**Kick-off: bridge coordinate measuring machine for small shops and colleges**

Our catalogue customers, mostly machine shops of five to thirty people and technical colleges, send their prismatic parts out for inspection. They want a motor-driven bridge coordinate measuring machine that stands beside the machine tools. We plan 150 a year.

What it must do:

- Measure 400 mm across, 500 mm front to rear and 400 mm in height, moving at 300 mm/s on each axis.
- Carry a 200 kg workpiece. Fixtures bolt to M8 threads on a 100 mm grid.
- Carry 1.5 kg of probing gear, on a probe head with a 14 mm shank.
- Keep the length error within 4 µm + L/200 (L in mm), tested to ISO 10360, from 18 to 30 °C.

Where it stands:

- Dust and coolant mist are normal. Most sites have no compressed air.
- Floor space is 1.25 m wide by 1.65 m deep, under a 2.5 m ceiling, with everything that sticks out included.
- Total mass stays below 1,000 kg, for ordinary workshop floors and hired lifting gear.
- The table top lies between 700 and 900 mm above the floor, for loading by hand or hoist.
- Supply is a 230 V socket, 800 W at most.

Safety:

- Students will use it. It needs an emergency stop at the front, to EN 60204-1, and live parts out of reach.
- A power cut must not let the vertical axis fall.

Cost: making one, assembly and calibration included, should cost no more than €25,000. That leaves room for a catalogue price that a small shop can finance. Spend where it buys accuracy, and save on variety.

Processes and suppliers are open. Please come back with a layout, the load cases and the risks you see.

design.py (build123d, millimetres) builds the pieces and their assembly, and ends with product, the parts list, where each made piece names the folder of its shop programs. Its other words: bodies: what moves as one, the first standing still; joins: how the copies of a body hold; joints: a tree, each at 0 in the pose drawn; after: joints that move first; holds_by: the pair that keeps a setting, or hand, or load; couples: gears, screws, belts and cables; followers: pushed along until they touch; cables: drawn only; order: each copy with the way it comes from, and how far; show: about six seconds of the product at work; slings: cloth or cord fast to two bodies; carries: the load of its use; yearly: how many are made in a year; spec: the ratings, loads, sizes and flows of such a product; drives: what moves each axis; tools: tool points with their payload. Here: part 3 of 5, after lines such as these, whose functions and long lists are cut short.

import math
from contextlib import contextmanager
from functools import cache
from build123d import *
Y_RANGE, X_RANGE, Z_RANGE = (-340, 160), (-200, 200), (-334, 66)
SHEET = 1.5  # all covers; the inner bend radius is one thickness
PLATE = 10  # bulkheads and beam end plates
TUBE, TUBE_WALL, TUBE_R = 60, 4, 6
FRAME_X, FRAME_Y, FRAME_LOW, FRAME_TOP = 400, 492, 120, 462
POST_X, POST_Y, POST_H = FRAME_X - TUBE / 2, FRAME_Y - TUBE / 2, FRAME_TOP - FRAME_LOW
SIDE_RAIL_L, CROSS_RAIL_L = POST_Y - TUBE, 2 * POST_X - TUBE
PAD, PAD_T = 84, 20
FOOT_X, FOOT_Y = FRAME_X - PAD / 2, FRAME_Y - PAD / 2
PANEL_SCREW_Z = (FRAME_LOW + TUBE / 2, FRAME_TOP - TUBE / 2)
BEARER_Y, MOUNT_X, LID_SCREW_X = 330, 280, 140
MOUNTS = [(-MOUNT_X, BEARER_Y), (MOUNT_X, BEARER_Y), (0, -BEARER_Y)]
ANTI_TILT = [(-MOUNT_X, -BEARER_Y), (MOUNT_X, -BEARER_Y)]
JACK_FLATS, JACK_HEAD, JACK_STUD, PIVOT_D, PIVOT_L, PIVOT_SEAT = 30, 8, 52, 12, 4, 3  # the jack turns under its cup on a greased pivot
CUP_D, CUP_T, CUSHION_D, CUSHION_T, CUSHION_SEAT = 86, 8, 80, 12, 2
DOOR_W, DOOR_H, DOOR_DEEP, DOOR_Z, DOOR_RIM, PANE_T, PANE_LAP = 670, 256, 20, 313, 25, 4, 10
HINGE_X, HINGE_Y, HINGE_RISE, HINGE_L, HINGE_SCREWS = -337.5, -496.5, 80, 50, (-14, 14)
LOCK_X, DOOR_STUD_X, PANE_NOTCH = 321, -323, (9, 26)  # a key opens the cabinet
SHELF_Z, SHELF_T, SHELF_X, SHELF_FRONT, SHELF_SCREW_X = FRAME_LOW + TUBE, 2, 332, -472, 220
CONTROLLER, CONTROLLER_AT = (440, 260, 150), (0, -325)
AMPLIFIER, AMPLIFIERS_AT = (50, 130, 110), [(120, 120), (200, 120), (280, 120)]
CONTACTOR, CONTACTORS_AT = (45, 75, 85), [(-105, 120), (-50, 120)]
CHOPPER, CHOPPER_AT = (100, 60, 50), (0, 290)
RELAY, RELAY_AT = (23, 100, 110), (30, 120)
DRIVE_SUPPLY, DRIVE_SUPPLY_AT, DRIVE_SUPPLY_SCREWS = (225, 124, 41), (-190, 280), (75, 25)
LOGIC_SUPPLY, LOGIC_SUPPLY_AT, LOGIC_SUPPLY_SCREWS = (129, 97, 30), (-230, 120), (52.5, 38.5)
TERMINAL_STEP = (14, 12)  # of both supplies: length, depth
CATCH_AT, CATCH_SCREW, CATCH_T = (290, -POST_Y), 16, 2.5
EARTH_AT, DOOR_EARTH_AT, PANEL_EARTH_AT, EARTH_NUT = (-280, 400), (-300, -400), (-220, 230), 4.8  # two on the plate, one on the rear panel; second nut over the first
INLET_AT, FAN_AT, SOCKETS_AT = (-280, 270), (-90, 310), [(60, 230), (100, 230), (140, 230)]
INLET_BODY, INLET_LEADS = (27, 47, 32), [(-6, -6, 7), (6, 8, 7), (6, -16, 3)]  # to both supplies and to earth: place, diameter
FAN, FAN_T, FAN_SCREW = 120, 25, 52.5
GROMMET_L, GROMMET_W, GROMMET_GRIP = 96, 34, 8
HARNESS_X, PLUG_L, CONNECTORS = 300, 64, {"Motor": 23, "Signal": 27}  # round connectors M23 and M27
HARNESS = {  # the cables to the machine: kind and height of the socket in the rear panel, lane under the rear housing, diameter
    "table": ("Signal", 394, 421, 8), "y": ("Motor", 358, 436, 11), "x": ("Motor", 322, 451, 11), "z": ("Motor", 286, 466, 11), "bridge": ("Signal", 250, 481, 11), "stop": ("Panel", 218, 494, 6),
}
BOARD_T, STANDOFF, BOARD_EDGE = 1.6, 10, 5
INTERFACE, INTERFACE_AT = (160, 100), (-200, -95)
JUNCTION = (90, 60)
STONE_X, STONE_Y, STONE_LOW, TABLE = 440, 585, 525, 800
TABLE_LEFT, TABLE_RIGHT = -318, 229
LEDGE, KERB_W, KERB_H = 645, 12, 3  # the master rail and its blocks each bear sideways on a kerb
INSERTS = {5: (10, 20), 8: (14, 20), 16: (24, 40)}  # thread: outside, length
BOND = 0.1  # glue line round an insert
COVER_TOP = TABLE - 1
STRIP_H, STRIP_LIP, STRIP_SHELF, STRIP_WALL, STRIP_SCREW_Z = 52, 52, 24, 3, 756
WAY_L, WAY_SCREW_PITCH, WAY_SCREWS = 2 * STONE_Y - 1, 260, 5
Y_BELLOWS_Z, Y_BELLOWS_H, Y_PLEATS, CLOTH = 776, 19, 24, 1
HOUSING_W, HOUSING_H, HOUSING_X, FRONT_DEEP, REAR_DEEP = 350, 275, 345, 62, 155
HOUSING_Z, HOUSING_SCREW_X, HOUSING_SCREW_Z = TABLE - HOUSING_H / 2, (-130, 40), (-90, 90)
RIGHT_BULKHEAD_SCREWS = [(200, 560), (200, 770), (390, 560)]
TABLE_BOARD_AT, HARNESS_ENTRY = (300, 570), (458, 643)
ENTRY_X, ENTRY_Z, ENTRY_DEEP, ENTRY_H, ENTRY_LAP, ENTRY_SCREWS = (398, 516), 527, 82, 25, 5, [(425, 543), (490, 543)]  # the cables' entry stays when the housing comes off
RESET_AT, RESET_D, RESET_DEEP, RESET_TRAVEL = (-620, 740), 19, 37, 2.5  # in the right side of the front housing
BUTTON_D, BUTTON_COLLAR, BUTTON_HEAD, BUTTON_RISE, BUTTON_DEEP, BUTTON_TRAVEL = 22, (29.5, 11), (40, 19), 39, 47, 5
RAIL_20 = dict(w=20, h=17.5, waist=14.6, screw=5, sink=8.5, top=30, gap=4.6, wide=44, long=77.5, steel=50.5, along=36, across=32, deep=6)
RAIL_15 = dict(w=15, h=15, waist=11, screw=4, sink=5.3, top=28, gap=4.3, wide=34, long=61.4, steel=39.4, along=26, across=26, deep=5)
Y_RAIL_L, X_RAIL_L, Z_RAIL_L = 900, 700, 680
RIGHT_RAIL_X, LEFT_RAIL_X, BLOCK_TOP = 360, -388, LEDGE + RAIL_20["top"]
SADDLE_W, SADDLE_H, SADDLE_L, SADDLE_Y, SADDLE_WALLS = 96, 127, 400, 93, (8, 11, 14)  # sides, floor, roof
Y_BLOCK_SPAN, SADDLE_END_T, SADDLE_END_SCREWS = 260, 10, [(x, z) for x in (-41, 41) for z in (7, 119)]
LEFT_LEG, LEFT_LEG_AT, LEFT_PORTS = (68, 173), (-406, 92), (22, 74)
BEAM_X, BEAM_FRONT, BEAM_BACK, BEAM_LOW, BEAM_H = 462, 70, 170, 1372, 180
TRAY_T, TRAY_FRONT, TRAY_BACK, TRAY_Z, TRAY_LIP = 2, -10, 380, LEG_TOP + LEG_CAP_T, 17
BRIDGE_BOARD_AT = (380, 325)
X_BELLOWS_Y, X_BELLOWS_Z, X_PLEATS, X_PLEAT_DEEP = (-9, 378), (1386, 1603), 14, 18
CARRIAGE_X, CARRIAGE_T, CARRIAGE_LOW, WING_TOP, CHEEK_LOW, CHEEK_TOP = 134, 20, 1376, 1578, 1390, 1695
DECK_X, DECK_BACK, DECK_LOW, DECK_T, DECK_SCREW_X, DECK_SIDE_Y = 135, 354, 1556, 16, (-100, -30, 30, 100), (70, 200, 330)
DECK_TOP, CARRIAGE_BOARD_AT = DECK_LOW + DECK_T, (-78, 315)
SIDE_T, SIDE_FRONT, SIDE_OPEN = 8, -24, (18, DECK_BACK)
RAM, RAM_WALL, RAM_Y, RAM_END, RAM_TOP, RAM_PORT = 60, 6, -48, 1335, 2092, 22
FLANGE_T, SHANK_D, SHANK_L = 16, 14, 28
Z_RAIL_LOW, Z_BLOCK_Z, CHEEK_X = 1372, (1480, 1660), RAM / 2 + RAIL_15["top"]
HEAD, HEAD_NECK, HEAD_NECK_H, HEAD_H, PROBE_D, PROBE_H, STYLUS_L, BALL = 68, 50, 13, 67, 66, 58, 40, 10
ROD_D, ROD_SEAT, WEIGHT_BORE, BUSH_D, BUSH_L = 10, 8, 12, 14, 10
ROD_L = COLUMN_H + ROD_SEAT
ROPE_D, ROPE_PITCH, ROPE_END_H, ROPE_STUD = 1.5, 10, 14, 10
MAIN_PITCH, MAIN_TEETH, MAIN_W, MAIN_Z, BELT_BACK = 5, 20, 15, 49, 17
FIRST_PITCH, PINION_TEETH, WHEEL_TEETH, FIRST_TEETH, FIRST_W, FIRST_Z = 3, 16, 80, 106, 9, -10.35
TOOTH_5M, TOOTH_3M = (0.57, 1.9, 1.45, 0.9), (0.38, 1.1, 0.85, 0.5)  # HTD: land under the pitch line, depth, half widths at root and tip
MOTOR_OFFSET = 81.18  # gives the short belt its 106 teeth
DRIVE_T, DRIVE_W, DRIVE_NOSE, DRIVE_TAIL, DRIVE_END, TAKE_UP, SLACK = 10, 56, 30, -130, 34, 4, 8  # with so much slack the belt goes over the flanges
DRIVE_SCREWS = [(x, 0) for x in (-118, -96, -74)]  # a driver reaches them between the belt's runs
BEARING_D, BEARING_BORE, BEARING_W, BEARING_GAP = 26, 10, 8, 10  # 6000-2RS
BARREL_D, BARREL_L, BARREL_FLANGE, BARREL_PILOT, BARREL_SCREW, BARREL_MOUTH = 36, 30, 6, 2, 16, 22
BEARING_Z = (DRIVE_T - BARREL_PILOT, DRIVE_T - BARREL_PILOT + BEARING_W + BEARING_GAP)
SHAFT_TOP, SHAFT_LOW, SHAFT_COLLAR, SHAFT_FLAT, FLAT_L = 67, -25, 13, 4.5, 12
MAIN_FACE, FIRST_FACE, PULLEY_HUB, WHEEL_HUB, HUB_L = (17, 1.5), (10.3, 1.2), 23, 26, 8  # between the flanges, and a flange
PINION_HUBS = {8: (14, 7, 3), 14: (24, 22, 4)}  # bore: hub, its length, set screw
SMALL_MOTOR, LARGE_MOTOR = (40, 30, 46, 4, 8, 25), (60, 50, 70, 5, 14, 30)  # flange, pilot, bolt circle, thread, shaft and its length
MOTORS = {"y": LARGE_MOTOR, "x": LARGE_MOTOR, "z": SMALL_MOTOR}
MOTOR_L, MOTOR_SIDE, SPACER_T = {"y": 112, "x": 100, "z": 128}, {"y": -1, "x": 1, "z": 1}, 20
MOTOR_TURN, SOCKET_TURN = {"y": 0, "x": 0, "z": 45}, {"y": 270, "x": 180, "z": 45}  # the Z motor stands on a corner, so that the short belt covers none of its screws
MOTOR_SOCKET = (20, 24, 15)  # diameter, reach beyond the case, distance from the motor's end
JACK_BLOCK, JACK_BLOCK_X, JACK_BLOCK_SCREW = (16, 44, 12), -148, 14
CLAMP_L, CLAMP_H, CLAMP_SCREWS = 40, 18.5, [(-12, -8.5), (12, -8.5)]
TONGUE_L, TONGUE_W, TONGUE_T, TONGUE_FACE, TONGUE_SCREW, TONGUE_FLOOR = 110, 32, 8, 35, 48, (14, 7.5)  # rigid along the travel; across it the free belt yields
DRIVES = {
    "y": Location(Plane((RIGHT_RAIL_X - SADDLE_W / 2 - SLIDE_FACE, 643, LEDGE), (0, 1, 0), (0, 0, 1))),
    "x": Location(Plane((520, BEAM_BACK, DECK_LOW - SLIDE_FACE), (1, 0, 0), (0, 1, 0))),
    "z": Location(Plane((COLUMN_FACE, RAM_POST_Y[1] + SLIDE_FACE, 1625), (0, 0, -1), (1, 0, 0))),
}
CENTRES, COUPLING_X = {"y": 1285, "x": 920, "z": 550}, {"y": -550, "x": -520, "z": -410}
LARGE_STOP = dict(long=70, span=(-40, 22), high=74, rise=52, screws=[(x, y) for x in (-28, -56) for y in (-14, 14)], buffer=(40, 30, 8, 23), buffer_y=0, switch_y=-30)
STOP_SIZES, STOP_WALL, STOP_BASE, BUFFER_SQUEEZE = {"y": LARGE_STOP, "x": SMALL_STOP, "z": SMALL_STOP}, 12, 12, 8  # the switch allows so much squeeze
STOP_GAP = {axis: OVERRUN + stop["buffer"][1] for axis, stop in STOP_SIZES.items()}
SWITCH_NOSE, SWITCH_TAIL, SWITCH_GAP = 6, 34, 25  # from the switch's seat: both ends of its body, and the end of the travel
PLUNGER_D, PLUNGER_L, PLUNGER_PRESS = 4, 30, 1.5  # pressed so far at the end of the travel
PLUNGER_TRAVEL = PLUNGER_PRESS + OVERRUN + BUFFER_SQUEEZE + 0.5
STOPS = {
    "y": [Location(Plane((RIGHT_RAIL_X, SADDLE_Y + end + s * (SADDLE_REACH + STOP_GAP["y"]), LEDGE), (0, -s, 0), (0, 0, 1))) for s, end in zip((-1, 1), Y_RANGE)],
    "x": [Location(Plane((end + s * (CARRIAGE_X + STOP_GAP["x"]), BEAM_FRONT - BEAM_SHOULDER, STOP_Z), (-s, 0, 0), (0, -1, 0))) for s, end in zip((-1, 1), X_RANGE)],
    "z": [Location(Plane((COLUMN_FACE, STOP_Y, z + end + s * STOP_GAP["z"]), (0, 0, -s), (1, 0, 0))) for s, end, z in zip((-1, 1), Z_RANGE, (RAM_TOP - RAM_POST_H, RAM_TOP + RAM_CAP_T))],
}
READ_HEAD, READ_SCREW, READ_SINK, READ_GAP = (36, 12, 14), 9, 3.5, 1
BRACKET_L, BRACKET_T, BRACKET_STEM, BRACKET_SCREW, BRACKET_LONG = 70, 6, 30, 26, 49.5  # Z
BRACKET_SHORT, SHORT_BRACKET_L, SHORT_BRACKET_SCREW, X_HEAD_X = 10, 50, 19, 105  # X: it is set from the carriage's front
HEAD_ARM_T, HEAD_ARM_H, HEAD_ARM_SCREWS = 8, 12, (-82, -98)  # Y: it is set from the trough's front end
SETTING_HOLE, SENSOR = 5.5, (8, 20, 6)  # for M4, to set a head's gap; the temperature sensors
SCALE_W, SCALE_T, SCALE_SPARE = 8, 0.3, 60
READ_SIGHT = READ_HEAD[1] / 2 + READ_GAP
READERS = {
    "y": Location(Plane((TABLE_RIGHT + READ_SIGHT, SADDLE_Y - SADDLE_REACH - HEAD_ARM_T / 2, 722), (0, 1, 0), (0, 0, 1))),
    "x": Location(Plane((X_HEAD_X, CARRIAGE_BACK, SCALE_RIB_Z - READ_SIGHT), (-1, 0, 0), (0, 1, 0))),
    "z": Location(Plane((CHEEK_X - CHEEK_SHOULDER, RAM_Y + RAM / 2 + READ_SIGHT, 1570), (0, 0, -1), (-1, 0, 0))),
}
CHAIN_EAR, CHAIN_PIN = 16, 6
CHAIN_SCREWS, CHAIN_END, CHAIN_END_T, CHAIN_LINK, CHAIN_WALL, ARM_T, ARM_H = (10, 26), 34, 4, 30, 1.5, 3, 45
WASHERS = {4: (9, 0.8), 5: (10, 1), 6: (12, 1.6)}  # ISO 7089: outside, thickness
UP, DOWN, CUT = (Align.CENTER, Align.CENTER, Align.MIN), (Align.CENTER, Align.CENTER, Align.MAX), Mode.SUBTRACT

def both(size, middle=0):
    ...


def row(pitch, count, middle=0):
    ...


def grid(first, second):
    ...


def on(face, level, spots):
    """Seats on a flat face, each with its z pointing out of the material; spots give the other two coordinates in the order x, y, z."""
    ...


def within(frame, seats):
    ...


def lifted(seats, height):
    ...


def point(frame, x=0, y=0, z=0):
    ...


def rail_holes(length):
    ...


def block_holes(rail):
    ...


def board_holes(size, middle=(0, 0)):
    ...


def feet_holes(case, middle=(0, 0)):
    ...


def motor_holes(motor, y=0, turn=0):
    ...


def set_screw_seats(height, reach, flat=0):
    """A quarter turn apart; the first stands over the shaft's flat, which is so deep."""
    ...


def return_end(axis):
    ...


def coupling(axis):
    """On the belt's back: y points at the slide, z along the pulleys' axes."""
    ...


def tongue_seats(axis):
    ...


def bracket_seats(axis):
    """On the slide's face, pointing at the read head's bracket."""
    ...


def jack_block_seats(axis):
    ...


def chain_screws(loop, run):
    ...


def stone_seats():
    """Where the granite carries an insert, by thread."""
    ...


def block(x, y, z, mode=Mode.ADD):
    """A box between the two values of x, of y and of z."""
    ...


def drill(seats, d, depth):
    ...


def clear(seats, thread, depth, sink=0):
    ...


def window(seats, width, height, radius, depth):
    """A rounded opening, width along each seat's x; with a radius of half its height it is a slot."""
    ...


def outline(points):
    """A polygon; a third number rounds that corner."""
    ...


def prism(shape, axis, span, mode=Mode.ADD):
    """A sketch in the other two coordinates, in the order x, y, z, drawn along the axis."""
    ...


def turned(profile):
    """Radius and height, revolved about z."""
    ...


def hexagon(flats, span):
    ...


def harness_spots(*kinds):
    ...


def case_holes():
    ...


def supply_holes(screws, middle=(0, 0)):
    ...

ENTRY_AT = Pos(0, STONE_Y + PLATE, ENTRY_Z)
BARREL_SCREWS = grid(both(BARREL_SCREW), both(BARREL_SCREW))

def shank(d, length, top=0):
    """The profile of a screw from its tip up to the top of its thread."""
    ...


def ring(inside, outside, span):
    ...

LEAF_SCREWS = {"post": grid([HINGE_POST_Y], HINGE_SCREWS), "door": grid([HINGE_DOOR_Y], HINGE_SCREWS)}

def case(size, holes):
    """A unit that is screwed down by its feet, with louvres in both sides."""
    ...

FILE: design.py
def make_contactor():
    return case(CONTACTOR, feet_holes(CONTACTOR))


def make_brake_chopper():
    return case(CHOPPER, feet_holes(CHOPPER))


def make_safety_relay():
    return case(RELAY, feet_holes(RELAY))


def power_supply(size, screws, thread, deep):
    long, wide, high = size
    with BuildPart() as supply:
        Box(*size, align=UP)
        block((-long / 2, TERMINAL_STEP[0] - long / 2), both(wide / 2 - 2), (high - TERMINAL_STEP[1], high), CUT)  # terminal strip
        window(on("+z", high, grid(row(10, int(long / 16), 8), [0])), 4, wide - 24, 2, 1)
        drill(on("-z", 0, supply_holes(screws)), thread, deep)
    return supply.part


def make_drive_supply():
    return power_supply(DRIVE_SUPPLY, DRIVE_SUPPLY_SCREWS, 4, 5)


def make_logic_supply():
    return power_supply(LOGIC_SUPPLY, LOGIC_SUPPLY_SCREWS, 3, 4)


def make_terminal_cover(size):
    """It shuts a supply's terminal strip, but for a slot for the leads that no finger passes."""
    (long, wide, high), (step, deep) = size, TERMINAL_STEP
    with BuildPart() as cover:
        block((-long / 2, step - long / 2), both(wide / 2 - 2), (high - deep, high))
        block((1 - long / 2, step - long / 2), both(wide / 2 - 2), (high - deep, high - 1), CUT)
        window(on("+z", high, [((step - long) / 2, 0)]), 7.5, wide - 12, 3.75, 1)
    return cover.part


def make_mains_inlet():  # IEC 60320 C14
    with BuildPart() as inlet:
        block(both(15.5), both(25.75), (0, 3))
        block(both(25), both(6), (0, 3))
        with BuildSketch():
            RectangleRounded(*INLET_BODY[:2], 2)
        extrude(amount=-INLET_BODY[2])
        window(on("+z", 3, [(0, -13.5)]), 24.5, 16.5, 3, 17)
        for x, y in ((-7, -15.5), (7, -15.5), (0, -11.5)):
            block(both(1, x), both(2, y), (-14, 0))
        block(both(9.5), both(6.5, 14), (3, 6.5))  # rocker
        clear(on("+z", 3, grid(both(20), [0])), 3, 3)
    return inlet.part


def make_inlet_boot():
    """As moulded; it is stretched over the inlet's body."""
    (wide, high, _), wall, mouth, end, grip = INLET_BODY, 2, -8, -50, 0.7
    with BuildPart() as boot:
        with BuildSketch(Plane.XY.offset(mouth)):
            RectangleRounded(wide + 2 * wall, high + 2 * wall, 2 + wall)
        extrude(amount=end - mouth)
        window(on("+z", mouth, [(0, 0)]), wide - 2 * grip, high - 2 * grip, 2, mouth - end - wall)
        for x, z, d in INLET_LEADS:
            drill(on("-z", end, [(x, -z)]), d + 3, wall)
    return boot.part


def make_fan_frame():
    with BuildPart() as frame:
        with BuildSketch():
            RectangleRounded(FAN, FAN, 7)
            Circle(FAN / 2 - 2.2, mode=CUT)
        extrude(amount=FAN_T)
        for spans in ((both(FAN / 2 - 1), both(2)), (both(2), both(FAN / 2 - 1))):
            block(*spans, (0, 3))
        Cylinder(21, 3, align=UP)
        Cylinder(4, FAN_T - 8, align=UP)
        drill(on("+z", FAN_T, grid(both(FAN_SCREW), both(FAN_SCREW))), 4.3, FAN_T)
    return frame.part


def make_fan_rotor():
    with BuildPart() as rotor:
        turned([(0, FAN_T - 8), (4.05, FAN_T - 8), (4.05, 4), (21, 4), (21, FAN_T - 1), (0, FAN_T - 1)])
        with Locations(*[Rot(0, 0, 360 * k / 7) * Pos(36, 0, 14) * Rot(35, 0, 0) for k in range(7)]):
            Box(38, 26, 1.2)
    return rotor.part


def make_panel_socket():  # M12 A
    with BuildPart() as socket:
        hexagon(19, (0, 4))
        turned([(0, -15), (8, -15), (8, 0), (0, 0)])
        drill(on("+z", 4, [(0, 0)]), 12, 9)
        with Locations((0, 0, -5)):
            Cylinder(4, 8, align=UP)
    return socket.part


def make_panel_plug():  # M12 A
    with BuildPart() as plug:
        turned([(4.1, -4), (6, -4), (6, 4), (7.5, 4), (7.5, 36), (4.5, PLUG_L - 16), (0, PLUG_L - 16), (0, 4), (4.1, 4)])
    return plug.part


def make_round_socket(d):
    with BuildPart() as socket:
        hexagon(d + 3, (0, 4))
        turned([(0, -15), (10, -15), (10, 4), (d / 2, 4), (d / 2, 20), (d / 2 - 2, 20), (d / 2 - 2, 8), (0, 8)])
    return socket.part


def make_round_plug(d):
    r = d / 2
    with BuildPart() as plug:
        turned([(r, 8), (r + 2.5, 8), (r + 2.5, 28), (r + 1, 30), (r + 1, PLUG_L - 12), (r - 2, PLUG_L), (0, PLUG_L), (0, 20), (r, 20)])
    return plug.part


def make_grommet():
    """Each hole grips its cable; the slits to the holes are left out"""
    with BuildPart() as grommet:
        for grow, span in ((0, (-SHEET, 0)), (3, (0, GROMMET_GRIP - SHEET - 1.5)), (3, (-SHEET - 1.5, -SHEET))):
            with BuildSketch(Plane.XY.offset(span[0])):
                SlotOverall(GROMMET_L + grow, GROMMET_W + grow)
                for _, _, lane, d in HARNESS.values():
                    with Locations((lane - HARNESS_ENTRY[0], 0)):
                        Circle(d / 2, mode=CUT)
            extrude(amount=span[1] - span[0])
    return grommet.part


def make_stop_button_body():
    (collar, high), r = BUTTON_COLLAR, BUTTON_D / 2
    with BuildPart() as body:
        turned([(0, -19), (r, -19), (r, 0), (collar / 2, 0), (collar / 2, high, 1.5), (7.1, high), (7.1, -6), (0, -6)])
    return body.part


def make_stop_button_head():
    r, low = BUTTON_HEAD[0] / 2, BUTTON_RISE - BUTTON_HEAD[1]
    with BuildPart() as head:
        turned([(0, BUTTON_TRAVEL - 6), (7, BUTTON_TRAVEL - 6), (7, low), (r, low, 1), (r, BUTTON_RISE, 8), (0, BUTTON_RISE)])
    return head.part


def make_stop_button_nut():
    return ring(BUTTON_D, 29, (-SHEET - 6, -SHEET))


def make_stop_button_contacts():
    with BuildPart() as contacts:
        block(both(BUTTON_COLLAR[0] / 2), both(BUTTON_COLLAR[0] / 2), (-21, -13))
        block(both(10), both(19), (-BUTTON_DEEP, -21))
        drill(on("+z", -13, [(0, 0)]), BUTTON_D, 6)
    return contacts.part


def make_reset_button_body():
    r = RESET_D / 2
    with BuildPart() as body:
        turned([(0, 7 - RESET_DEEP), (r - 1, 7 - RESET_DEEP), (r - 1, -16), (r, -16), (r, 0), (11, 0), (11, 2, 0.8), (7.35, 2), (7.35, -0.5 - RESET_TRAVEL), (0, -0.5 - RESET_TRAVEL)])
        for x in row(4.75, 3):
            block(both(0.25, x), both(1.4), (-RESET_DEEP, 7 - RESET_DEEP))  # tabs
    return body.part


def make_reset_button_head():
    with BuildPart() as head:
        turned([(0, -0.5), (7.25, -0.5), (7.25, 2.3, 0.3), (0, 2.3)])
    return head.part


# Bought: table, guides and covers


def make_granite():
    half, kerb = [(STONE_X, STONE_LOW), (STONE_X, LEDGE)], RIGHT_RAIL_X + RAIL_20["w"] / 2
    with BuildPart() as stone:
        prism(outline([*half, (TABLE_RIGHT, LEDGE), (TABLE_RIGHT, TABLE), (TABLE_LEFT, TABLE), (TABLE_LEFT, LEDGE), *[(-x, z) for x, z in half[::-1]]]), "y", both(STONE_Y))
        chamfer(stone.edges().filter_by(Axis.X).group_by(Axis.Z)[-1], 1)
        block((kerb, kerb + KERB_W), both(Y_RAIL_L / 2), (LEDGE, LEDGE + KERB_H))
        for thread, seats in stone_seats().items():
            drill(seats, INSERTS[thread][0] + 2 * BOND, INSERTS[thread][1] + BOND)
    return stone.part


def rail_section(rail, play=0):
    w, n, h = rail["w"] / 2 + play, rail["waist"] / 2 + play, rail["h"]
    half = [(w, 0), (w, 0.45 * h), (n, 0.58 * h), (n, 0.68 * h), (w, 0.8 * h), (w, 0.95 * h + play), (w - 0.05 * h, h + play)]
    return outline(half + [(-y, z) for y, z in half[::-1]])


def make_rail(rail, length):
    seats = on("+z", rail["h"], grid(rail_holes(length), [0]))
    with BuildPart() as bar:
        prism(rail_section(rail), "x", both(length / 2))
        drill(seats, 1.5 * rail["screw"] - 1.5, rail["h"])
        drill(seats, 2 * rail["screw"] - 0.5, rail["sink"])
    return bar.part


def make_guide_block(rail):
    with BuildPart() as runner:
        block(both(rail["steel"] / 2), both(rail["wide"] / 2), (rail["gap"], rail["top"]))
        block(both(rail["long"] / 2), both(rail["wide"] / 2 - 0.6), (rail["gap"], rail["top"] - 1.2))  # end caps with wipers
        prism(rail_section(rail, 0.15), "x", both(rail["long"] / 2), CUT)
        drill(on("+z", rail["top"], block_holes(rail)), rail["screw"], rail["deep"])
    return runner.part


def pleats(length, count, crest, root):
    """A zigzag along the length that starts and ends at a root."""
    return [(CLOTH + (length - 2 * CLOTH) * k / (2 * count), crest if k % 2 else root) for k in range(2 * count + 1)]


def make_way_cover(span, length):
    """Flat bellows from y = 0, lying on z = 0."""
    fold = pleats(length, Y_PLEATS, Y_BELLOWS_H - 2 * CLOTH, 0)
    ends = lambda y, inner: [(y, 0), (y, Y_BELLOWS_H), (inner, Y_BELLOWS_H)]
    with BuildPart() as cover:
        prism(outline(fold + ends(length, length - CLOTH) + [(y, z + 2 * CLOTH) for y, z in fold[::-1]] + ends(0, CLOTH)[::-1]), "x", span)
    return cover.part


def make_beam_bellows():
    """A pleated hood over the beam, from x = 0, about its middle in y, standing on z = 0."""
    length, half, high = BEAM_X - DECK_X - SIDE_T, (X_BELLOWS_Y[1] - X_BELLOWS_Y[0]) / 2, X_BELLOWS_Z[1] - X_BELLOWS_Z[0]

    def hood(fold):
        with BuildPart(mode=Mode.PRIVATE) as solid:
            prism(outline([(x, half - inset) for x, inset in fold] + [(x, inset - half) for x, inset in fold[::-1]]), "z", (0, high))
            prism(outline([(x, high - inset) for x, inset in fold] + [(length, 0), (0, 0)]), "y", both(half), Mode.INTERSECT)
        return solid.part

    fold, inner = pleats(length, X_PLEATS, 0, X_PLEAT_DEEP), X_PLEAT_DEEP + 2 * CLOTH
    with BuildPart() as bellows:
        add(hood([(0, 0), (CLOTH, 0), *fold, (length - CLOTH, 0), (length, 0)]))
        add(hood([(0, inner), *[(x, inset + 2 * CLOTH) for x, inset in fold], (length, inner)]), mode=CUT)
    return bellows.part


def make_energy_chain(chain):
    """The loop's centre is the origin; both runs point along x, the fixed one below the moving one in y."""
    wide, high, span, fixed, moving = chain
    r, runs = span / 2, ((fixed - CHAIN_END, -1), (moving - CHAIN_END, 1))

    def band(outer, inner):
        with BuildSketch(mode=Mode.PRIVATE) as shape:
            Circle(outer)
            Circle(inner, mode=CUT)
            split(bisect_by=Plane.YZ, keep=Keep.BOTTOM)
            for run, side in runs:
                with Locations((run / 2, side * (outer + inner) / 2)):
                    Rectangle(run, outer - inner)
        return shape.sketch

    with BuildPart() as links:
        prism(band(r, r - high), "z", both(wide / 2))
        prism(band(r - CHAIN_WALL, r - high + CHAIN_WALL), "z", both(wide / 2 - CHAIN_WALL), CUT)
        for run, side in runs:
            for x in range(CHAIN_LINK // 2, int(run) - CHAIN_LINK // 2, CHAIN_LINK):  # between the links' crossbars
                block(both(CHAIN_LINK / 3, x), (side * r, side * (r - high)), both(wide / 2 - CHAIN_WALL), CUT)
            for face, hand in (("-z", -1), ("+z", 1)):  # the last link's eyes
                block((run, run + CHAIN_EAR), (side * (r - CHAIN_END_T - 0.2), side * (r - high)), (hand * (wide / 2 - CHAIN_WALL), hand * wide / 2))
                drill(on(face, hand * wide / 2, [(run + CHAIN_EAR / 2, side * (r - (high + CHAIN_END_T) / 2))]), CHAIN_PIN + 0.2, CHAIN_WALL)
    return links.part


def make_chain_end(chain):
    """It ends at x = 0 and is screwed to a face at y = 0."""
    wide, high = chain[:2]
    with BuildPart() as end:
        block((-CHAIN_END, 0), (0, high), both(wide / 2))
        block((-CHAIN_END, 0), (CHAIN_END_T, high), both(wide / 2 - CHAIN_END_T), CUT)
        for face, hand in (("-z", -1), ("+z", 1)):
            block((-CHAIN_END, CHAIN_EAR + 0.2 - CHAIN_END), (CHAIN_END_T, high), (hand * (wide / 2 - CHAIN_WALL - 0.1), hand * wide / 2), CUT)
            with Locations(*on(face, hand * (wide / 2 - 0.8), [(CHAIN_EAR / 2 - CHAIN_END, (high + CHAIN_END_T) / 2)])):
                Cylinder(CHAIN_PIN / 2, CHAIN_WALL, align=DOWN)
        drill(on("-y", 0, grid(chain_screws(0, 0), [0])), 4, CHAIN_END_T)
    return end.part


def make_brush_strip():
    """From its back on x = 0 to the ram's rail."""
    with BuildPart() as brush:
        block((0, -3), both(33), both(4))
        block((-3, RAM / 2 + RAIL_15["h"] + 2.5 - CHEEK_X), both(33), both(1.5))
    return brush.part


# Bought: drives and sensors


def motor_socket(axis):
    """At the mouth of the motor's connector."""
    return Rot(0, 0, SOCKET_TURN[axis]) * on("+x", MOTORS[axis][0] / 2 + MOTOR_SOCKET[1], [(0, MOTOR_L[axis] - MOTOR_SOCKET[2])])[0]


def make_motor(axis):
    """Flange on z = 0, the shaft points down."""
    motor, length = MOTORS[axis], MOTOR_L[axis]
    flange, pilot, _, thread, shaft_d, _ = motor
    with BuildPart() as motor_case:
        Box(flange, flange, 10, align=UP)
        with Locations((0, 0, 10)):
            Box(flange, flange, length - 10, align=UP)
        chamfer(motor_case.edges().filter_by(Axis.Z), flange / 20)
        Cylinder(pilot / 2, 2.5, align=DOWN)
        for x, y in motor_holes(motor):
            block(both(flange / 7, x), both(flange / 7, y), (10, length - 22), CUT)
        with Locations(motor_socket(axis)):
            Cylinder(MOTOR_SOCKET[0] / 2, MOTOR_SOCKET[1] + flange / 4, align=DOWN)  # connector with its plug
        drill(on("-z", 0, motor_holes(motor)), thread, 10)
        drill(on("-z", -2.5, [(0, 0)]), shaft_d + 0.1, length / 2 + 2.5)
    return motor_case.part


def make_rotor(axis):
    r, out, length = MOTORS[axis][4] / 2, MOTORS[axis][5], MOTOR_L[axis]
    with BuildPart() as rotor:
        turned([(0, -out), (r - 0.5, -out), (r, 0.5 - out), (r, length / 2), (0, length / 2)])
        block((r - 0.5, r), both(r), (-out, -4), CUT)
    return rotor.part


def pitch_radius(pitch, teeth):
    return pitch * teeth / math.tau


def pulley(pitch, teeth, tooth, face, middle, phase, hub, bore, screw):
    """hub: diameter and span; bore: diameter and span; screw: thread and height of the two set screws."""
    land, depth, root, tip = tooth
    r, (wide, flange) = pitch_radius(pitch, teeth) - land, face
    with BuildSketch() as section:
        Circle(r)
        with PolarLocations(0, teeth, start_angle=phase * 360 / teeth):
            Polygon((r + 0.2, root + 0.15), (r - depth - 0.15, tip + 0.05), (r - depth - 0.15, -tip - 0.05), (r + 0.2, -root - 0.15), align=None, mode=CUT)
    with BuildPart() as wheel:
        prism(section.sketch, "z", both(wide / 2, middle))
        with Locations(*[(0, 0, z) for z in both((wide + flange) / 2, middle)]):
            Cylinder(round(r + pitch / 2), flange)
        turned([(0, hub[1]), (hub[0] / 2, hub[1]), (hub[0] / 2, hub[2]), (0, hub[2])])
        drill(on("+z", bore[2], [(0, 0)]), bore[0], bore[2] - bore[1])
        drill(set_screw_seats(screw[1], hub[0] / 2), screw[0], hub[0] / 2)
    return wheel.part

FIRST_LOW, FIRST_HIGH = both(FIRST_FACE[0] / 2 + FIRST_FACE[1], FIRST_Z)
PULLEY_SCREW, WHEEL_SCREW = (4, SHAFT_TOP - HUB_L / 2), (4, FIRST_LOW - HUB_L / 2)


def pinion_screw(bore):
    return (PINION_HUBS[bore][2], FIRST_HIGH + PINION_HUBS[bore][1] - 3.5)


def make_pulley():
    return pulley(MAIN_PITCH, MAIN_TEETH, TOOTH_5M, MAIN_FACE, MAIN_Z, 0.5, (PULLEY_HUB, SHAFT_TOP - HUB_L, SHAFT_TOP), (BEARING_BORE, 0, SHAFT_TOP), PULLEY_SCREW)


def make_wheel():
    return pulley(FIRST_PITCH, WHEEL_TEETH, TOOTH_3M, FIRST_FACE, FIRST_Z, 0, (WHEEL_HUB, FIRST_LOW - HUB_L, FIRST_LOW), (BEARING_BORE, SHAFT_LOW, 0), WHEEL_SCREW)


def make_pinion(bore):
    """On the larger shaft it sits like a cap, and is bored to order."""
    hub, long, _ = PINION_HUBS[bore]
    top = FIRST_HIGH + long
    return pulley(FIRST_PITCH, PINION_TEETH, TOOTH_3M, FIRST_FACE, FIRST_Z, 0, (hub, FIRST_HIGH, top), (bore, FIRST_LOW if bore < 10 else -1, top), pinion_screw(bore))


def make_belt(pitch, tooth, back, width, teeth, centres, phase):
    """About a first pulley at the origin and a second one along x."""
    (land, depth, root, tip), (r1, r2) = tooth, [pitch_radius(pitch, n) for n in teeth]
    lean = math.asin((r1 - r2) / centres)
    first, run = r1 * (math.pi / 2 + lean), centres * math.cos(lean)
    half = first + run + r2 * (math.pi / 2 - lean)

    def point(s, out):
        """s along the pitch line from behind the first pulley, and so far outside it."""
        side, s = (1, s) if 0 <= s <= half else (-1, -s if s < 0 else 2 * half - s)
        x, r, angle = (0, r1, math.pi - s / r1) if s < first else (centres, r2, (half - s) / r2) if s > first + run else (0, r1, math.pi / 2 - lean)
        along = s - first if first <= s <= first + run else 0
        return (x + (r + out) * math.cos(angle) + along * math.cos(lean), side * ((r + out) * math.sin(angle) - along * math.sin(lean)))

    flanks = [(-root, -land), (-tip, -land - depth), (tip, -land - depth), (root, -land)]
    marks = [point(s, back) for s in (-first, 0, first, first + run, half, 2 * half - first - run)]
    with BuildPart() as belt:
        with BuildSketch():
            with BuildLine():
                ThreePointArc(*marks[:3])
                Line(marks[2], marks[3])
                ThreePointArc(*marks[3:])
                Line(marks[5], marks[0])
            make_face()
            Polygon(*[point((k + phase) * pitch + u, out) for k in range(round(2 * half / pitch)) for u, out in flanks][::-1], align=None, mode=CUT)
        extrude(amount=width)
    return belt.part


def make_main_belt(axis):
    return make_belt(MAIN_PITCH, TOOTH_5M, BELT_BACK - pitch_radius(MAIN_PITCH, MAIN_TEETH), MAIN_W, (MAIN_TEETH, MAIN_TEETH), CENTRES[axis], 0.5)


def make_short_belt():
    return make_belt(FIRST_PITCH, TOOTH_3M, 0.8, FIRST_W, (WHEEL_TEETH, PINION_TEETH), MOTOR_OFFSET, 0)


def make_buffer(stop):
    d, long, thread, stud = stop["buffer"]
    with BuildPart() as buffer:
        turned(shank(thread, stud) + [(d / 2, 0), (d / 2, long, 2), (0, long)])
    return buffer.part


def make_limit_switch():
    bore, floor = PLUNGER_D / 2 + 0.02, SWITCH_GAP + PLUNGER_PRESS - PLUNGER_L - PLUNGER_TRAVEL
    with BuildPart() as switch:
        turned([(0, -SWITCH_TAIL), (4, -SWITCH_TAIL), (4, SWITCH_NOSE), (bore, SWITCH_NOSE), (bore, floor), (0, floor)])
    return switch.part


def make_plunger():
    tip = SWITCH_GAP + PLUNGER_PRESS
    with BuildPart() as plunger:
        turned([(0, tip - PLUNGER_L), (PLUNGER_D / 2, tip - PLUNGER_L), (PLUNGER_D / 2, tip, 1), (0, tip)])
    return plunger.part


def make_read_head():
    with BuildPart() as head:
        Box(*READ_HEAD, align=UP)
        clear(on("+z", READ_HEAD[2], grid(both(READ_SCREW), [0])), 3, READ_HEAD[2], READ_SINK)
    return head.part


def make_scale(travel):
    with BuildPart() as scale_tape:
        block(both((travel[1] - travel[0] + SCALE_SPARE) / 2), (-SCALE_T, 0), both(SCALE_W / 2))
    return scale_tape.part


def make_temperature_sensor():
    with BuildPart() as sensor:
        Box(*SENSOR, align=UP)
    return sensor.part


def make_guide_rod():
    with BuildPart() as rod:
        Cylinder(ROD_D / 2 - 0.01, ROD_L, align=UP)  # f7
        chamfer(rod.edges().filter_by(GeomType.CIRCLE), 0.5)
        drill(on("+z", ROD_L, [(0, 0)]), 6, 20)
    return rod.part


def make_rope_end():
    with BuildPart() as end:
        turned(shank(5, ROPE_STUD) + [(2.25, 0), (2.25, ROPE_END_H), (0, ROPE_END_H)])
        hexagon(8, (0, 4))
    return end.part


# Bought: probe


def make_probe_head():
    """Origin at the ram's end."""
    low = -HEAD_NECK_H - HEAD_H
    with BuildPart() as head:
        block(both(HEAD / 2), both(HEAD / 2), (low, -HEAD_NECK_H))
        chamfer(head.edges().filter_by(Axis.Z), 9)
        chamfer(head.edges().group_by(Axis.Z)[0] + head.edges().group_by(Axis.Z)[-1], 4)
        turned([(0, SHANK_L), (SHANK_D / 2 - 1, SHANK_L), (SHANK_D / 2 - 0.01, SHANK_L - 1), (SHANK_D / 2 - 0.01, 0), (HEAD_NECK / 2, 0), (HEAD_NECK / 2, -HEAD_NECK_H), (0, -HEAD_NECK_H)])
        block(both(SHANK_D), (SHANK_D / 2 - 1, SHANK_D), (2, FLANGE_T - 2), CUT)  # flat for the set screw
        drill(on("-z", low, [(0, 0)]), 8, 9)
    return head.part


def make_probe():
    r = PROBE_D / 2
    with BuildPart() as probe:
        turned([(0, 8), (4, 8), (4, 0), (r - 8, 0), (r - 8, -8), (r, -16, 8), (r, -PROBE_H, 24), (0, -PROBE_H)])
        drill(on("-z", -PROBE_H, [(0, 0)]), 4, 7)
    return probe.part


def make_stylus():
    with BuildPart() as stylus:
        turned([(0, 6), (2, 6), (2, 0), (4, 0), (4, -12), (2, -18), (2, BALL / 2 - STYLUS_L), (0, BALL / 2 - STYLUS_L)])
        with Locations((0, 0, BALL / 2 - STYLUS_L)):
            Sphere(BALL / 2, mode=CUT)
    return stylus.part


def make_ruby_ball():
    with BuildPart() as ball:
        Sphere(BALL / 2)
    return ball.part


# Assembly: where each copy stands, what it moves with, and when it goes in
# Set screws, and all screws of drives, couplings and stops, go in with medium thread locker

PLACES, BODIES, JOINS, COUPLES, PARTS, STEPS, RIDING = {}, {"frame": []}, [], [], {}, [[]], ["frame"]
SMALL_JOINTS, FOLLOWERS = [], []
STRIKERS = {"y": ("Saddle end-1", "Saddle end-2"), "x": ("Carriage-1", "Carriage-1"), "z": ("Ram post-1", "Ram cap-1")}  # what presses the limit switches


def numbers(vector):
    return [round(value, 3) + 0.0 for value in vector]


def along(face, frame=Location()):
    return numbers(Plane(frame * on(face, 0, [(0, 0)])[0]).z_dir)


def place(name, places, body=None):
    copies = []
    for spot in places if isinstance(places, list) else [places]:
        PLACES.setdefault(name, []).append(spot)
        copies.append(f"{name}-{len(PLACES[name])}")
    BODIES.setdefault(body or RIDING[-1], []).extend(copies)
    return copies


def step(copies, way=None, travel=100, **words):
    STEPS[-1].append({"put": copies, **({"from": along(way) if isinstance(way, str) else way, "travel": travel} if way else {}), **words})
    return copies


def put(name, places, way=None, travel=100, body=None, **words):
    return step(place(name, places, body), way, travel, **words)


def seated(name, seats, travel, body=None):
    """Each copy comes along its seat's z."""
    by_way = {}
    for seat in seats:
        by_way.setdefault(tuple(along("+z", seat)), []).append(seat)
    return [copy for way, alike in by_way.items() for copy in put(name, alike, list(way), travel, body)]


def screws(kind, thread, length, seats, body=None):
    return seated(f"{kind} screw M{thread}x{length}", seats, length + 3, body)


def slot_screws(thread, length, seats):
    seated(f"Washer M{thread}", seats, 3)
    screws("Cap", thread, length, lifted(seats, WASHERS[thread][1]))


def clinch(thread, seats, sheet):
    join(seated(f"Clinch nut M{thread}", seats, 5), sheet, "press")


def earth_stud(head, far):
    """A screw through bare sheet, and two nuts with the ring lugs between them."""
    seated("Earth stud", head, 20)
    for rise in (0, EARTH_NUT):
        seated("Nut M4", lifted(far, rise), 20)


def join(copies, others, how):
    """Each copy to the one other, or pair by pair."""
    JOINS.extend([a, b, how] for a, b in zip(copies, others * len(copies) if len(others) == 1 else others))


@contextmanager
def group(name, way=None, travel=100, **words):
    STEPS.append([])
    yield
    steps = STEPS.pop()
    STEPS[-1].append({"group": name, "steps": steps})
    step([f"@{name}"], way, travel, **words)


@contextmanager
def riding(body):
    RIDING.append(body)
    yield
    RIDING.pop()


def frame_at(origin, x, z):
    return Location(Plane(origin, along(x), along(z)))


def placed(name, piece):
    return [spot * piece for spot in PLACES[name]]


def fit_board(name, frame, size):
    """frame: on the carrier's face, under the board's middle."""
    seats = within(frame, on("+z", 0, board_holes(size)))
    seated("Standoff", seats, 12)
    put(name, frame * Pos(0, 0, STANDOFF), along("+z", frame), 20)
    screws("Button", 3, 6, lifted(seats, STANDOFF + BOARD_T))


def fit_stand():
    low, high = PANEL_SCREW_Z
    corners = [Pos(x * POST_X, y * POST_Y, FRAME_LOW) * Rot(0, 0, turn) for x, y, turn in ((1, -1, 270), (1, 0, 0), (1, 1, 0), (-1, 0, 180), (-1, 1, 90), (-1, -1, 180))]
    posts = put("Lock post", corners[0]) + put("Post", corners[1:5], "+z") + put("Hinge post", corners[5], "+z")
    at = {(1, -1): posts[0], (1, 0): posts[1], (1, 1): posts[2], (-1, 0): posts[3], (-1, 1): posts[4], (-1, -1): posts[5]}
    tops = {}
    for x, y, z in ((x, y, z) for z in (low, high) for x in (-1, 1) for y in (-1, 0)):
        tops[x, y] = put("Side rail", frame_at((x * POST_X, y * POST_Y + TUBE / 2, z), "+z" if x < 0 else "-z", "+y"), "+z", 400)
        join([at[x, y], at[x, y + 1]], tops[x, y], "weld")  # MIG fillets all round
    for y in (-1, 0, 1):
        join([at[-1, y], at[1, y]], put("Cross rail", frame_at((-CROSS_RAIL_L / 2, y * POST_Y, low), "+y", "+x"), "+z", 400), "weld")
    bearers = {}
    for y in (-1, 0):
        bearers[y] = put("Bearer", frame_at((-CROSS_RAIL_L / 2, (2 * y + 1) * BEARER_Y, high), "+y", "+x"), "+z")
        join(tops[-1, y] + tops[1, y], bearers[y], "weld")
    for (x, y), post in at.items():
        join(put("Thread pad", Pos(x * FOOT_X, y * FOOT_Y, FRAME_LOW - PAD_T), "-z", 30), [post], "weld")
    for x, y in MOUNTS + ANTI_TILT:
        join(put("Thread pad", Pos(x, y, FRAME_TOP), "+z", 30), bearers[-(y < 0)], "weld")
    feet, nut, cup = grid(both(FOOT_X), row(FOOT_Y, 3)), FRAME_LOW - PAD_T - 10, STONE_LOW - CUSHION_T + CUSHION_SEAT
    with group("feet", "-z", 70):
        put("Levelling foot", on("+z", 0, feet))
        put("Lock nut", on("+z", nut, feet), "+z", 80)
    with group("mounts", "+z", 50):
        jacks = put("Jack screw", on("+z", cup - CUP_T - PIVOT_L + PIVOT_SEAT, MOUNTS))
        put("Anti-tilt bolt", on("+z", STONE_LOW - 13.5, ANTI_TILT), "+z")
        put("Lock nut", on("+z", FRAME_TOP + PAD_T, MOUNTS + ANTI_TILT), "-z", 50)
    cups = put("Cushion cup", on("+z", cup, MOUNTS), "+z", 20)
    join(cups, jacks, "rests")
    join(put("Cushion", on("+z", STONE_LOW - CUSHION_T, MOUNTS), "+z", 20), cups, "glue")


SHELF_TOP = SHELF_Z + SHELF_T
INTERFACE_FRAME = Pos(*INTERFACE_AT, SHELF_TOP)
LOCK_AT, DOOR_STUD_AT = on("-y", -FRAME_Y - SHEET, [(LOCK_X, DOOR_Z)])[0], on("+y", -FRAME_Y, [(DOOR_STUD_X, DOOR_Z)])[0]


def fit_cabinet():
    top, rear = lambda spots, rise=0: on("+z", SHELF_TOP + rise, spots), lambda spots, out=0: on("+y", FRAME_Y + SHEET + out, spots)
    with group("electrics", path=[[0, 0, 10], [0, 2 * FRAME_Y + 20, 0]]):
        plate = put("Electronics plate", Pos(0, 0, SHELF_Z))
        clinch(4, on("-z", SHELF_Z, case_holes()), plate)
        clinch(3, on("-z", SHELF_Z, board_holes(INTERFACE, INTERFACE_AT)), plate)
        for name, spots in (("Controller", [CONTROLLER_AT]), ("Amplifier", AMPLIFIERS_AT), ("Contactor", CONTACTORS_AT), ("Safety relay", [RELAY_AT]), ("Brake chopper", [CHOPPER_AT])):
            put(name, top(spots), "+z", 20)
        for name, spot in (("Drive", DRIVE_SUPPLY_AT), ("Logic", LOGIC_SUPPLY_AT)):
            step(place(f"{name} supply", top([spot])) + place(f"{name} terminal cover", top([spot])), "+z", 20)
        screws("Cap", 4, 8, top(case_holes(), 2))
        screws("Button", 4, 6, on("-z", SHELF_Z, supply_holes(DRIVE_SUPPLY_SCREWS, DRIVE_SUPPLY_AT)))
        screws("Button", 3, 5, on("-z", SHELF_Z, supply_holes(LOGIC_SUPPLY_SCREWS, LOGIC_SUPPLY_AT)))
        earth_stud(on("-z", SHELF_Z, [EARTH_AT, DOOR_EARTH_AT]), top([EARTH_AT, DOOR_EARTH_AT]))
        fit_board("Interface board", INTERFACE_FRAME, INTERFACE)
    screws("Button", 4, 8, top(grid(both(SHELF_SCREW_X), (0, POST_Y))))
    put("Door catch", top([CATCH_AT]), "+z", 20)
    screws("Button", 3, 10, top(grid(both(CATCH_SCREW, CATCH_AT[0]), [CATCH_AT[1]]), CATCH_T))
    pins = [Pos(HINGE_X, HINGE_Y, z) for z in both(HINGE_RISE, DOOR_Z)]
    with group("door", "-y", 80), riding("door"):
        face = frame_at((0, -FRAME_Y - SHEET, DOOR_Z), "+x", "+y")
        door = put("Door frame", face)
        join(seated("Weld stud", [DOOR_STUD_AT], 20), door, "weld")  # masked for the coat
        for rise in (2, 2 + EARTH_NUT):
            seated("Nut M4", lifted([DOOR_STUD_AT], rise), 20)
        join(door, put("Door pane", face * Pos(0, 0, SHEET), "+y", 30), "glue")
        put("Lock barrel", LOCK_AT, "-y", 25)
        put("Cam lock nut", LOCK_AT * Pos(0, 0, -SHEET) * Rot(180, 0, 30), "+y", 25)
        step(place("Hinge moving leaf", pins) + place("Hinge fixed leaf", pins, "frame"), "-x", 20)
        screws("Button", 3, 4, [seat for pin in pins for seat in within(pin, on("+x", 2.5 + SHEET, LEAF_SCREWS["door"]))])
    screws("Button", 4, 8, [seat for pin in pins for seat in within(pin, on("+x", -1, LEAF_SCREWS["post"]))])
    put("Lock plug", LOCK_AT, "+y", 30, "lock", turn={"at": numbers(LOCK_AT.position), "axis": along("-y"), "angle": 90})  # the cam goes on unlocked, and is then turned into the post
    put("Cabinet lid", Pos(0, 0, FRAME_TOP), "+z", 80)
    screws("Button", 4, 8, on("+z", FRAME_TOP + SHEET, grid(both(LID_SCREW_X), both(BEARER_Y))))
    for face, side in (("-x", -1), ("+x", 1)):
        put("Side panel", Pos(side * FRAME_X, 0, FRAME_LOW) * Rot(0, 0, side * 90), face, 60)
        screws("Button", 4, 8, on(face, side * (FRAME_X + SHEET), grid(row(POST_Y, 3), PANEL_SCREW_Z)))
    put("Front panel", Pos(0, -FRAME_Y, FRAME_LOW), "-y", 60)
    with group("rear panel", "+y", 60):
        sheet = put("Rear panel", Pos(0, FRAME_Y, FRAME_LOW) * Rot(0, 0, 180))
        clinch(3, on("-y", FRAME_Y, grid(both(20, INLET_AT[0]), [INLET_AT[1]])), sheet)
        earth_stud(rear([PANEL_EARTH_AT]), on("-y", FRAME_Y, [PANEL_EARTH_AT]))
        inlet = put("Mains inlet", rear([INLET_AT]), "+y", 40)
        join(put("Inlet boot", rear([INLET_AT]), "-y", 30), inlet, "press")
        screws("Button", 3, 8, rear(grid(both(20, INLET_AT[0]), [INLET_AT[1]]), 3))
        fan, holes = on("-y", FRAME_Y, [FAN_AT]), grid(both(FAN_SCREW, FAN_AT[0]), both(FAN_SCREW, FAN_AT[1]))
        step(place("Fan frame", fan) + place("Fan rotor", fan, "fan"), "-y", 30)
        screws("Button", 4, 30, rear(holes))
        seated("Nut M4", on("-y", FRAME_Y - FAN_T, holes), 10)
        put("Panel socket", rear(SOCKETS_AT + harness_spots("Panel")), "+y", 20)
        put("Socket nut", on("-y", FRAME_Y, SOCKETS_AT + harness_spots("Panel")), "-y", 20)
        for kind in CONNECTORS:
            put(f"{kind} socket", rear(harness_spots(kind)), "+y", 20)
        put("Connector nut", on("-y", FRAME_Y, harness_spots(*CONNECTORS)), "-y", 20)
    for face, side in (("-y", -1), ("+y", 1)):
        screws("Button", 4, 8, on(face, side * (FRAME_Y + SHEET), grid(both(POST_X), PANEL_SCREW_Z)))
    for kind in ("Panel", *CONNECTORS):
        put(f"{kind} plug", rear(harness_spots(kind)), "+y", 20)


def fit_guide(name, rail, length, frame, blocks, body, block_name, rail_body=None):
    """The rail comes down on its seat, and the blocks run on from its end."""
    put(name, frame, along("+z", frame), 30, rail_body)
    screws("Cap", rail["screw"], 4 * rail["screw"], within(frame, on("+z", rail["h"] - rail["sink"], grid(rail_holes(length), [0]))), rail_body)
    for x in sorted(blocks):
        put(block_name, frame * Pos(x, 0, 0), along("+x", frame), length / 2 - x + rail["long"] / 2 + 1, body)


def fit_spindle(axis, frame, shaft_name, plate, body):
    """Shaft, bearings, housing, plate and pulley of one end of a belt."""
    up, down, name = along("+z", frame), along("-z", frame), body
    spindle = put(shaft_name, frame, body=body)
    rings = []
    for z, way in zip(BEARING_Z, (down, up)):
        rings.append(step(place("Bearing inner ring", frame * Pos(0, 0, z), body) + place("Bearing outer ring", frame * Pos(0, 0, z)), way, 50))
        join(rings[-1][:1], spindle, "press")
    join([pair[1] for pair in rings], put("Bearing housing", frame * Pos(0, 0, BEARING_Z[0]), up, 70), "press")
    put(plate, frame, down, 45)
    screws("Cap", 4, 14, within(frame, on("+z", DRIVE_T + BARREL_FLANGE, BARREL_SCREWS)))
    PARTS[name] = put("Pulley", frame, up, 35, body)[0]
    screws("Set", 4, 6, within(frame, set_screw_seats(PULLEY_SCREW[1], BEARING_BORE / 2 + 6, BEARING_BORE / 2 - SHAFT_FLAT)), body)
    SMALL_JOINTS.append({"name": body, "type": "hinge", "on": RIDING[-1], "moves": body, "at": numbers((frame * Pos(0, 0, MAIN_Z)).position), "axis": up})


def motor_frame(axis):
    """On the motor's flange."""
    return DRIVES[axis] * Pos(0, MOTOR_SIDE[axis] * MOTOR_OFFSET, DRIVE_T + SPACER_T * (MOTORS[axis] is LARGE_MOTOR))


def switch_seat(axis, end):
    stop = STOP_SIZES[axis]
    return STOPS[axis][end] * on("+x", STOP_GAP[axis] - SWITCH_GAP, [(stop["switch_y"], stop["rise"])])[0]


def fit_drive(axis, way):
    frame, flange, motor, side, turn = DRIVES[axis], motor_frame(axis), MOTORS[axis], MOTOR_SIDE[axis], MOTOR_TURN[axis]
    large = motor is LARGE_MOTOR
    up, pinion_at, name = along("+z", frame), frame * Pos(0, side * MOTOR_OFFSET, 0), axis.upper()
    with group(f"{axis} drive", along(way, frame), 170 if way == "+x" else 40):
        fit_spindle(axis, frame, "Drive shaft", f"{name} drive plate" if large else "Drive plate", f"{axis} shaft")
        wheel = put("Wheel", frame, along("-z", frame), 30, f"{axis} shaft")
        screws("Set", 4, 6, within(frame, set_screw_seats(WHEEL_SCREW[1], BEARING_BORE / 2 + 6, BEARING_BORE / 2 - SHAFT_FLAT)), f"{axis} shaft")
        if large:
            put("Motor spacer", pinion_at * Pos(0, 0, DRIVE_T), up, 20)
        with group(f"{axis} motor", up, 60):
            PARTS[f"{axis} motor"] = step(place(f"{name} motor", flange * Rot(0, 0, turn)) + place(f"{name} motor rotor", flange, f"{axis} rotor"))
            pinion = put("Large pinion" if large else "Small pinion", pinion_at, along("-z", frame), 30, f"{axis} rotor")
            thread, high = pinion_screw(motor[4])
            screws("Set", thread, 2 * thread - 2, within(pinion_at, set_screw_seats(high, motor[4] / 2 + 2 * thread - 2, 0.5)), f"{axis} rotor")
        slot_screws(motor[3], 40 if large else 16, within(pinion_at, on("-z", 0, motor_holes(motor, 0, turn))))
        belt = put("Short belt", frame * Pos(0, 0, FIRST_Z - FIRST_W / 2) * Rot(0, 0, side * 90), in_place="wound")
    screws("Cap", 5, 20, within(frame, on("+z", DRIVE_T, DRIVE_SCREWS)))
    SMALL_JOINTS.append({"name": f"{axis} rotor", "type": "hinge", "on": RIDING[-1], "moves": f"{axis} rotor", "at": numbers(flange.position), "axis": up})
    COUPLES.append({"follows": f"{axis} rotor", "drive": f"{axis} shaft", "ratio": WHEEL_TEETH / PINION_TEETH, "between": pinion + wheel, "belt": belt[0]})
    frame = return_end(axis)
    put("Jack block", frame * Pos(JACK_BLOCK_X, 0, 0), up, 20)
    screws("Cap", 5, 20, lifted(jack_block_seats(axis), JACK_BLOCK[2]))
    with group(f"{axis} return", along("+x" if axis == "y" else "+z", frame), 170 if axis == "y" else 20):
        fit_spindle(axis, frame, "Return shaft", "Tension plate", f"{axis} return")
    # The belt is endless; it is slipped over its pulleys and jacked taut before the plate's screws are tightened
    PARTS[f"{axis} belt"] = put(f"{name} belt", frame * Rot(0, 0, 180) * Pos(0, 0, MAIN_Z - MAIN_W / 2), in_place="wound")[0]
    screws("Set", 5, 30, within(frame, on("-x", DRIVE_TAIL - 30, [(0, DRIVE_T / 2)])))
    slot_screws(5, 20, within(frame, on("+z", DRIVE_T, DRIVE_SCREWS)))
    fit_stops(axis)


def fit_stops(axis):
    sizes = STOP_SIZES[axis]
    block_name, buffer_name = ("Y stop block", "Y buffer") if sizes is LARGE_STOP else ("Stop block", "Buffer")
    for k, (stop, end, striker) in enumerate(zip(STOPS[axis], ("low", "high"), STRIKERS[axis])):
        put(block_name, stop, along("+z", stop), 60)
        screws("Cap", 5, 20, within(stop, on("+z", STOP_BASE, sizes["screws"])))
        seated(buffer_name, within(stop, on("+x", 0, [(sizes["buffer_y"], sizes["rise"])])), sizes["buffer"][3] + 2)
        seat, body = switch_seat(axis, k), f"{axis} {end} limit"
        plunger = step(place("Limit switch", seat) + place("Plunger", seat, body), along("+z", seat), 40)[1]
        seated("Switch nut", within(stop, on("-x", -STOP_WALL, [(sizes["switch_y"], sizes["rise"])])), SWITCH_TAIL - STOP_WALL + 1)
        SMALL_JOINTS.append({"name": body, "type": "slide", "on": RIDING[-1], "moves": body, "at": numbers(seat.position), "axis": along("-z", seat), "range": [0, PLUNGER_TRAVEL]})
        FOLLOWERS.append({"joint": body, "between": [plunger, striker], "toward": -1})


def fit_tongue(axis):
    put("Tongue", coupling(axis), along("-y", coupling(axis)), 30)
    screws("Cap", 5, 16, lifted(tongue_seats(axis), TONGUE_T))


def fit_clamp(axis):
    frame, low, belt = coupling(axis), TONGUE_FLOOR[1] - TONGUE_W / 2, PARTS[f"{axis} belt"]
    clamp = put("Belt clamp", frame, along("+z", frame), 200)[0]
    screws("Cap", 4, 25, within(frame, on("+z", low + CLAMP_H, CLAMP_SCREWS)))
    turn = 360 / (MAIN_PITCH * MAIN_TEETH) * (-1 if axis == "z" else 1)
    COUPLES.append({"follows": f"{axis} shaft", "drive": axis, "ratio": turn, "between": [PARTS[f"{axis} shaft"], clamp], "belt": belt})
    COUPLES.append({"follows": f"{axis} return", "drive": f"{axis} shaft", "ratio": 1, "between": [PARTS[f"{axis} return"], PARTS[f"{axis} shaft"]], "belt": belt})


READ_REACH = {"y": 0, "x": BRACKET_SHORT, "z": BRACKET_LONG}


def fit_reader(axis, bracket, **way):
    """It goes on after its scale, and its screws stay within reach to set the gap."""
    frame, reach, seats = READERS[axis], READ_REACH[axis], bracket_seats(axis)
    with group(f"{axis} reader", **way):
        put(bracket, frame)
        put("Read head", frame * Pos(0, 0, reach), along("+z", frame), 20)
        screws("Cap", 3, 16, within(frame, on("+z", reach + READ_HEAD[2] - READ_SINK, grid(both(READ_SCREW), [0]))))
    if axis == "y":
        slot_screws(4, 16, lifted(seats, HEAD_ARM_T))
    elif axis == "x":
        slot_screws(4, 30, [seat * Pos(0, 0, -CARRIAGE_T) * Rot(180, 0, 0) for seat in seats])
    else:
        seated("Cap screw M4x14", lifted(seats, BRACKET_T), 160)


def fit_scale(axis, middle, carrier):
    frame = READERS[axis] * Pos(middle, READ_SIGHT, READ_REACH[axis] + READ_HEAD[2] / 2)
    join(put(f"{axis.upper()} scale", frame, along("-y", frame), 10), carrier, "glue")


def fit_sensor(axis, carrier, way, travel=15):
    """On what carries the axis' scale."""
    join(put("Temperature sensor", SENSORS[axis], way, travel), carrier, "glue")


TABLE_BOARD = frame_at((TABLE_BOARD_AT[0], STONE_Y + PLATE, TABLE_BOARD_AT[1]), "-x", "+y")
BRIDGE_BOARD, CARRIAGE_BOARD = Pos(*BRIDGE_BOARD_AT, TRAY_Z + TRAY_T), Pos(*CARRIAGE_BOARD_AT, DECK_TOP)
SENSORS = {
    "y": frame_at((TABLE_RIGHT, READERS["y"].position.Y + sum(Y_RANGE) / 2, LEDGE + 10), "-z", "+x"),
    "x": frame_at((250, BEAM_BACK, 1402), "+z", "+y"),
    "z": frame_at((0, RAM_Y + RAM / 2 - RAM_WALL, 1470), "+x", "-y"),
}
WAY_SCREW_Y = row(WAY_SCREW_PITCH, WAY_SCREWS)


def fit_table():
    with group("table", "+z", 100):
        stone = put("Granite", Location())
        for (thread, seats), name in zip(stone_seats().items(), ("Rail insert", "Table insert", "Lifting insert")):
            join(seated(name, seats, INSERTS[thread][1] + 2), stone, "glue")
    join(stone * len(MOUNTS), [f"Cushion-{k + 1}" for k in range(len(MOUNTS))], "rests")
    for name, x, blocks in (("Y rail", RIGHT_RAIL_X, both(Y_BLOCK_SPAN / 2, SADDLE_Y)), ("Y rail", LEFT_RAIL_X, [LEFT_LEG_AT[1]])):
        fit_guide(name, RAIL_20, Y_RAIL_L, Pos(x, 0, LEDGE) * Rot(0, 0, 90), blocks, "bridge", "Y block")
    for face, side in (("-y", -1), ("+y", 1)):
        put("Right bulkhead", Pos(HOUSING_X, side * (STONE_Y + PLATE / 2), HOUSING_Z), face, 30)
        screws("Cap", 5, 20, on(face, side * (STONE_Y + PLATE), RIGHT_BULKHEAD_SCREWS))
    fit_board("Junction board", TABLE_BOARD, JUNCTION)
    with group("cable entry", "+y", 30):
        put("Entry plate", ENTRY_AT)
        put("Grommet", on("-z", ENTRY_Z, [HARNESS_ENTRY]), "-z", 10)
    screws("Button", 4, 8, on("+y", STONE_Y + PLATE + SHEET, ENTRY_SCREWS))
    fit_scale("y", sum(Y_RANGE) / 2, stone)
    fit_sensor("y", stone, "+x")
    fit_drive("y", "+x")
    fit_way_strip("-x", TABLE_LEFT, 180)


def fit_way_strip(face, x, turn):
    put("Way strip", Pos(x, 0, COVER_TOP) * Rot(0, 0, turn), "+z", 100, "frame")
    screws("Button", 5, 12, lifted(on(face, x, grid(WAY_SCREW_Y, [STRIP_SCREW_Z])), STRIP_WALL), "frame")
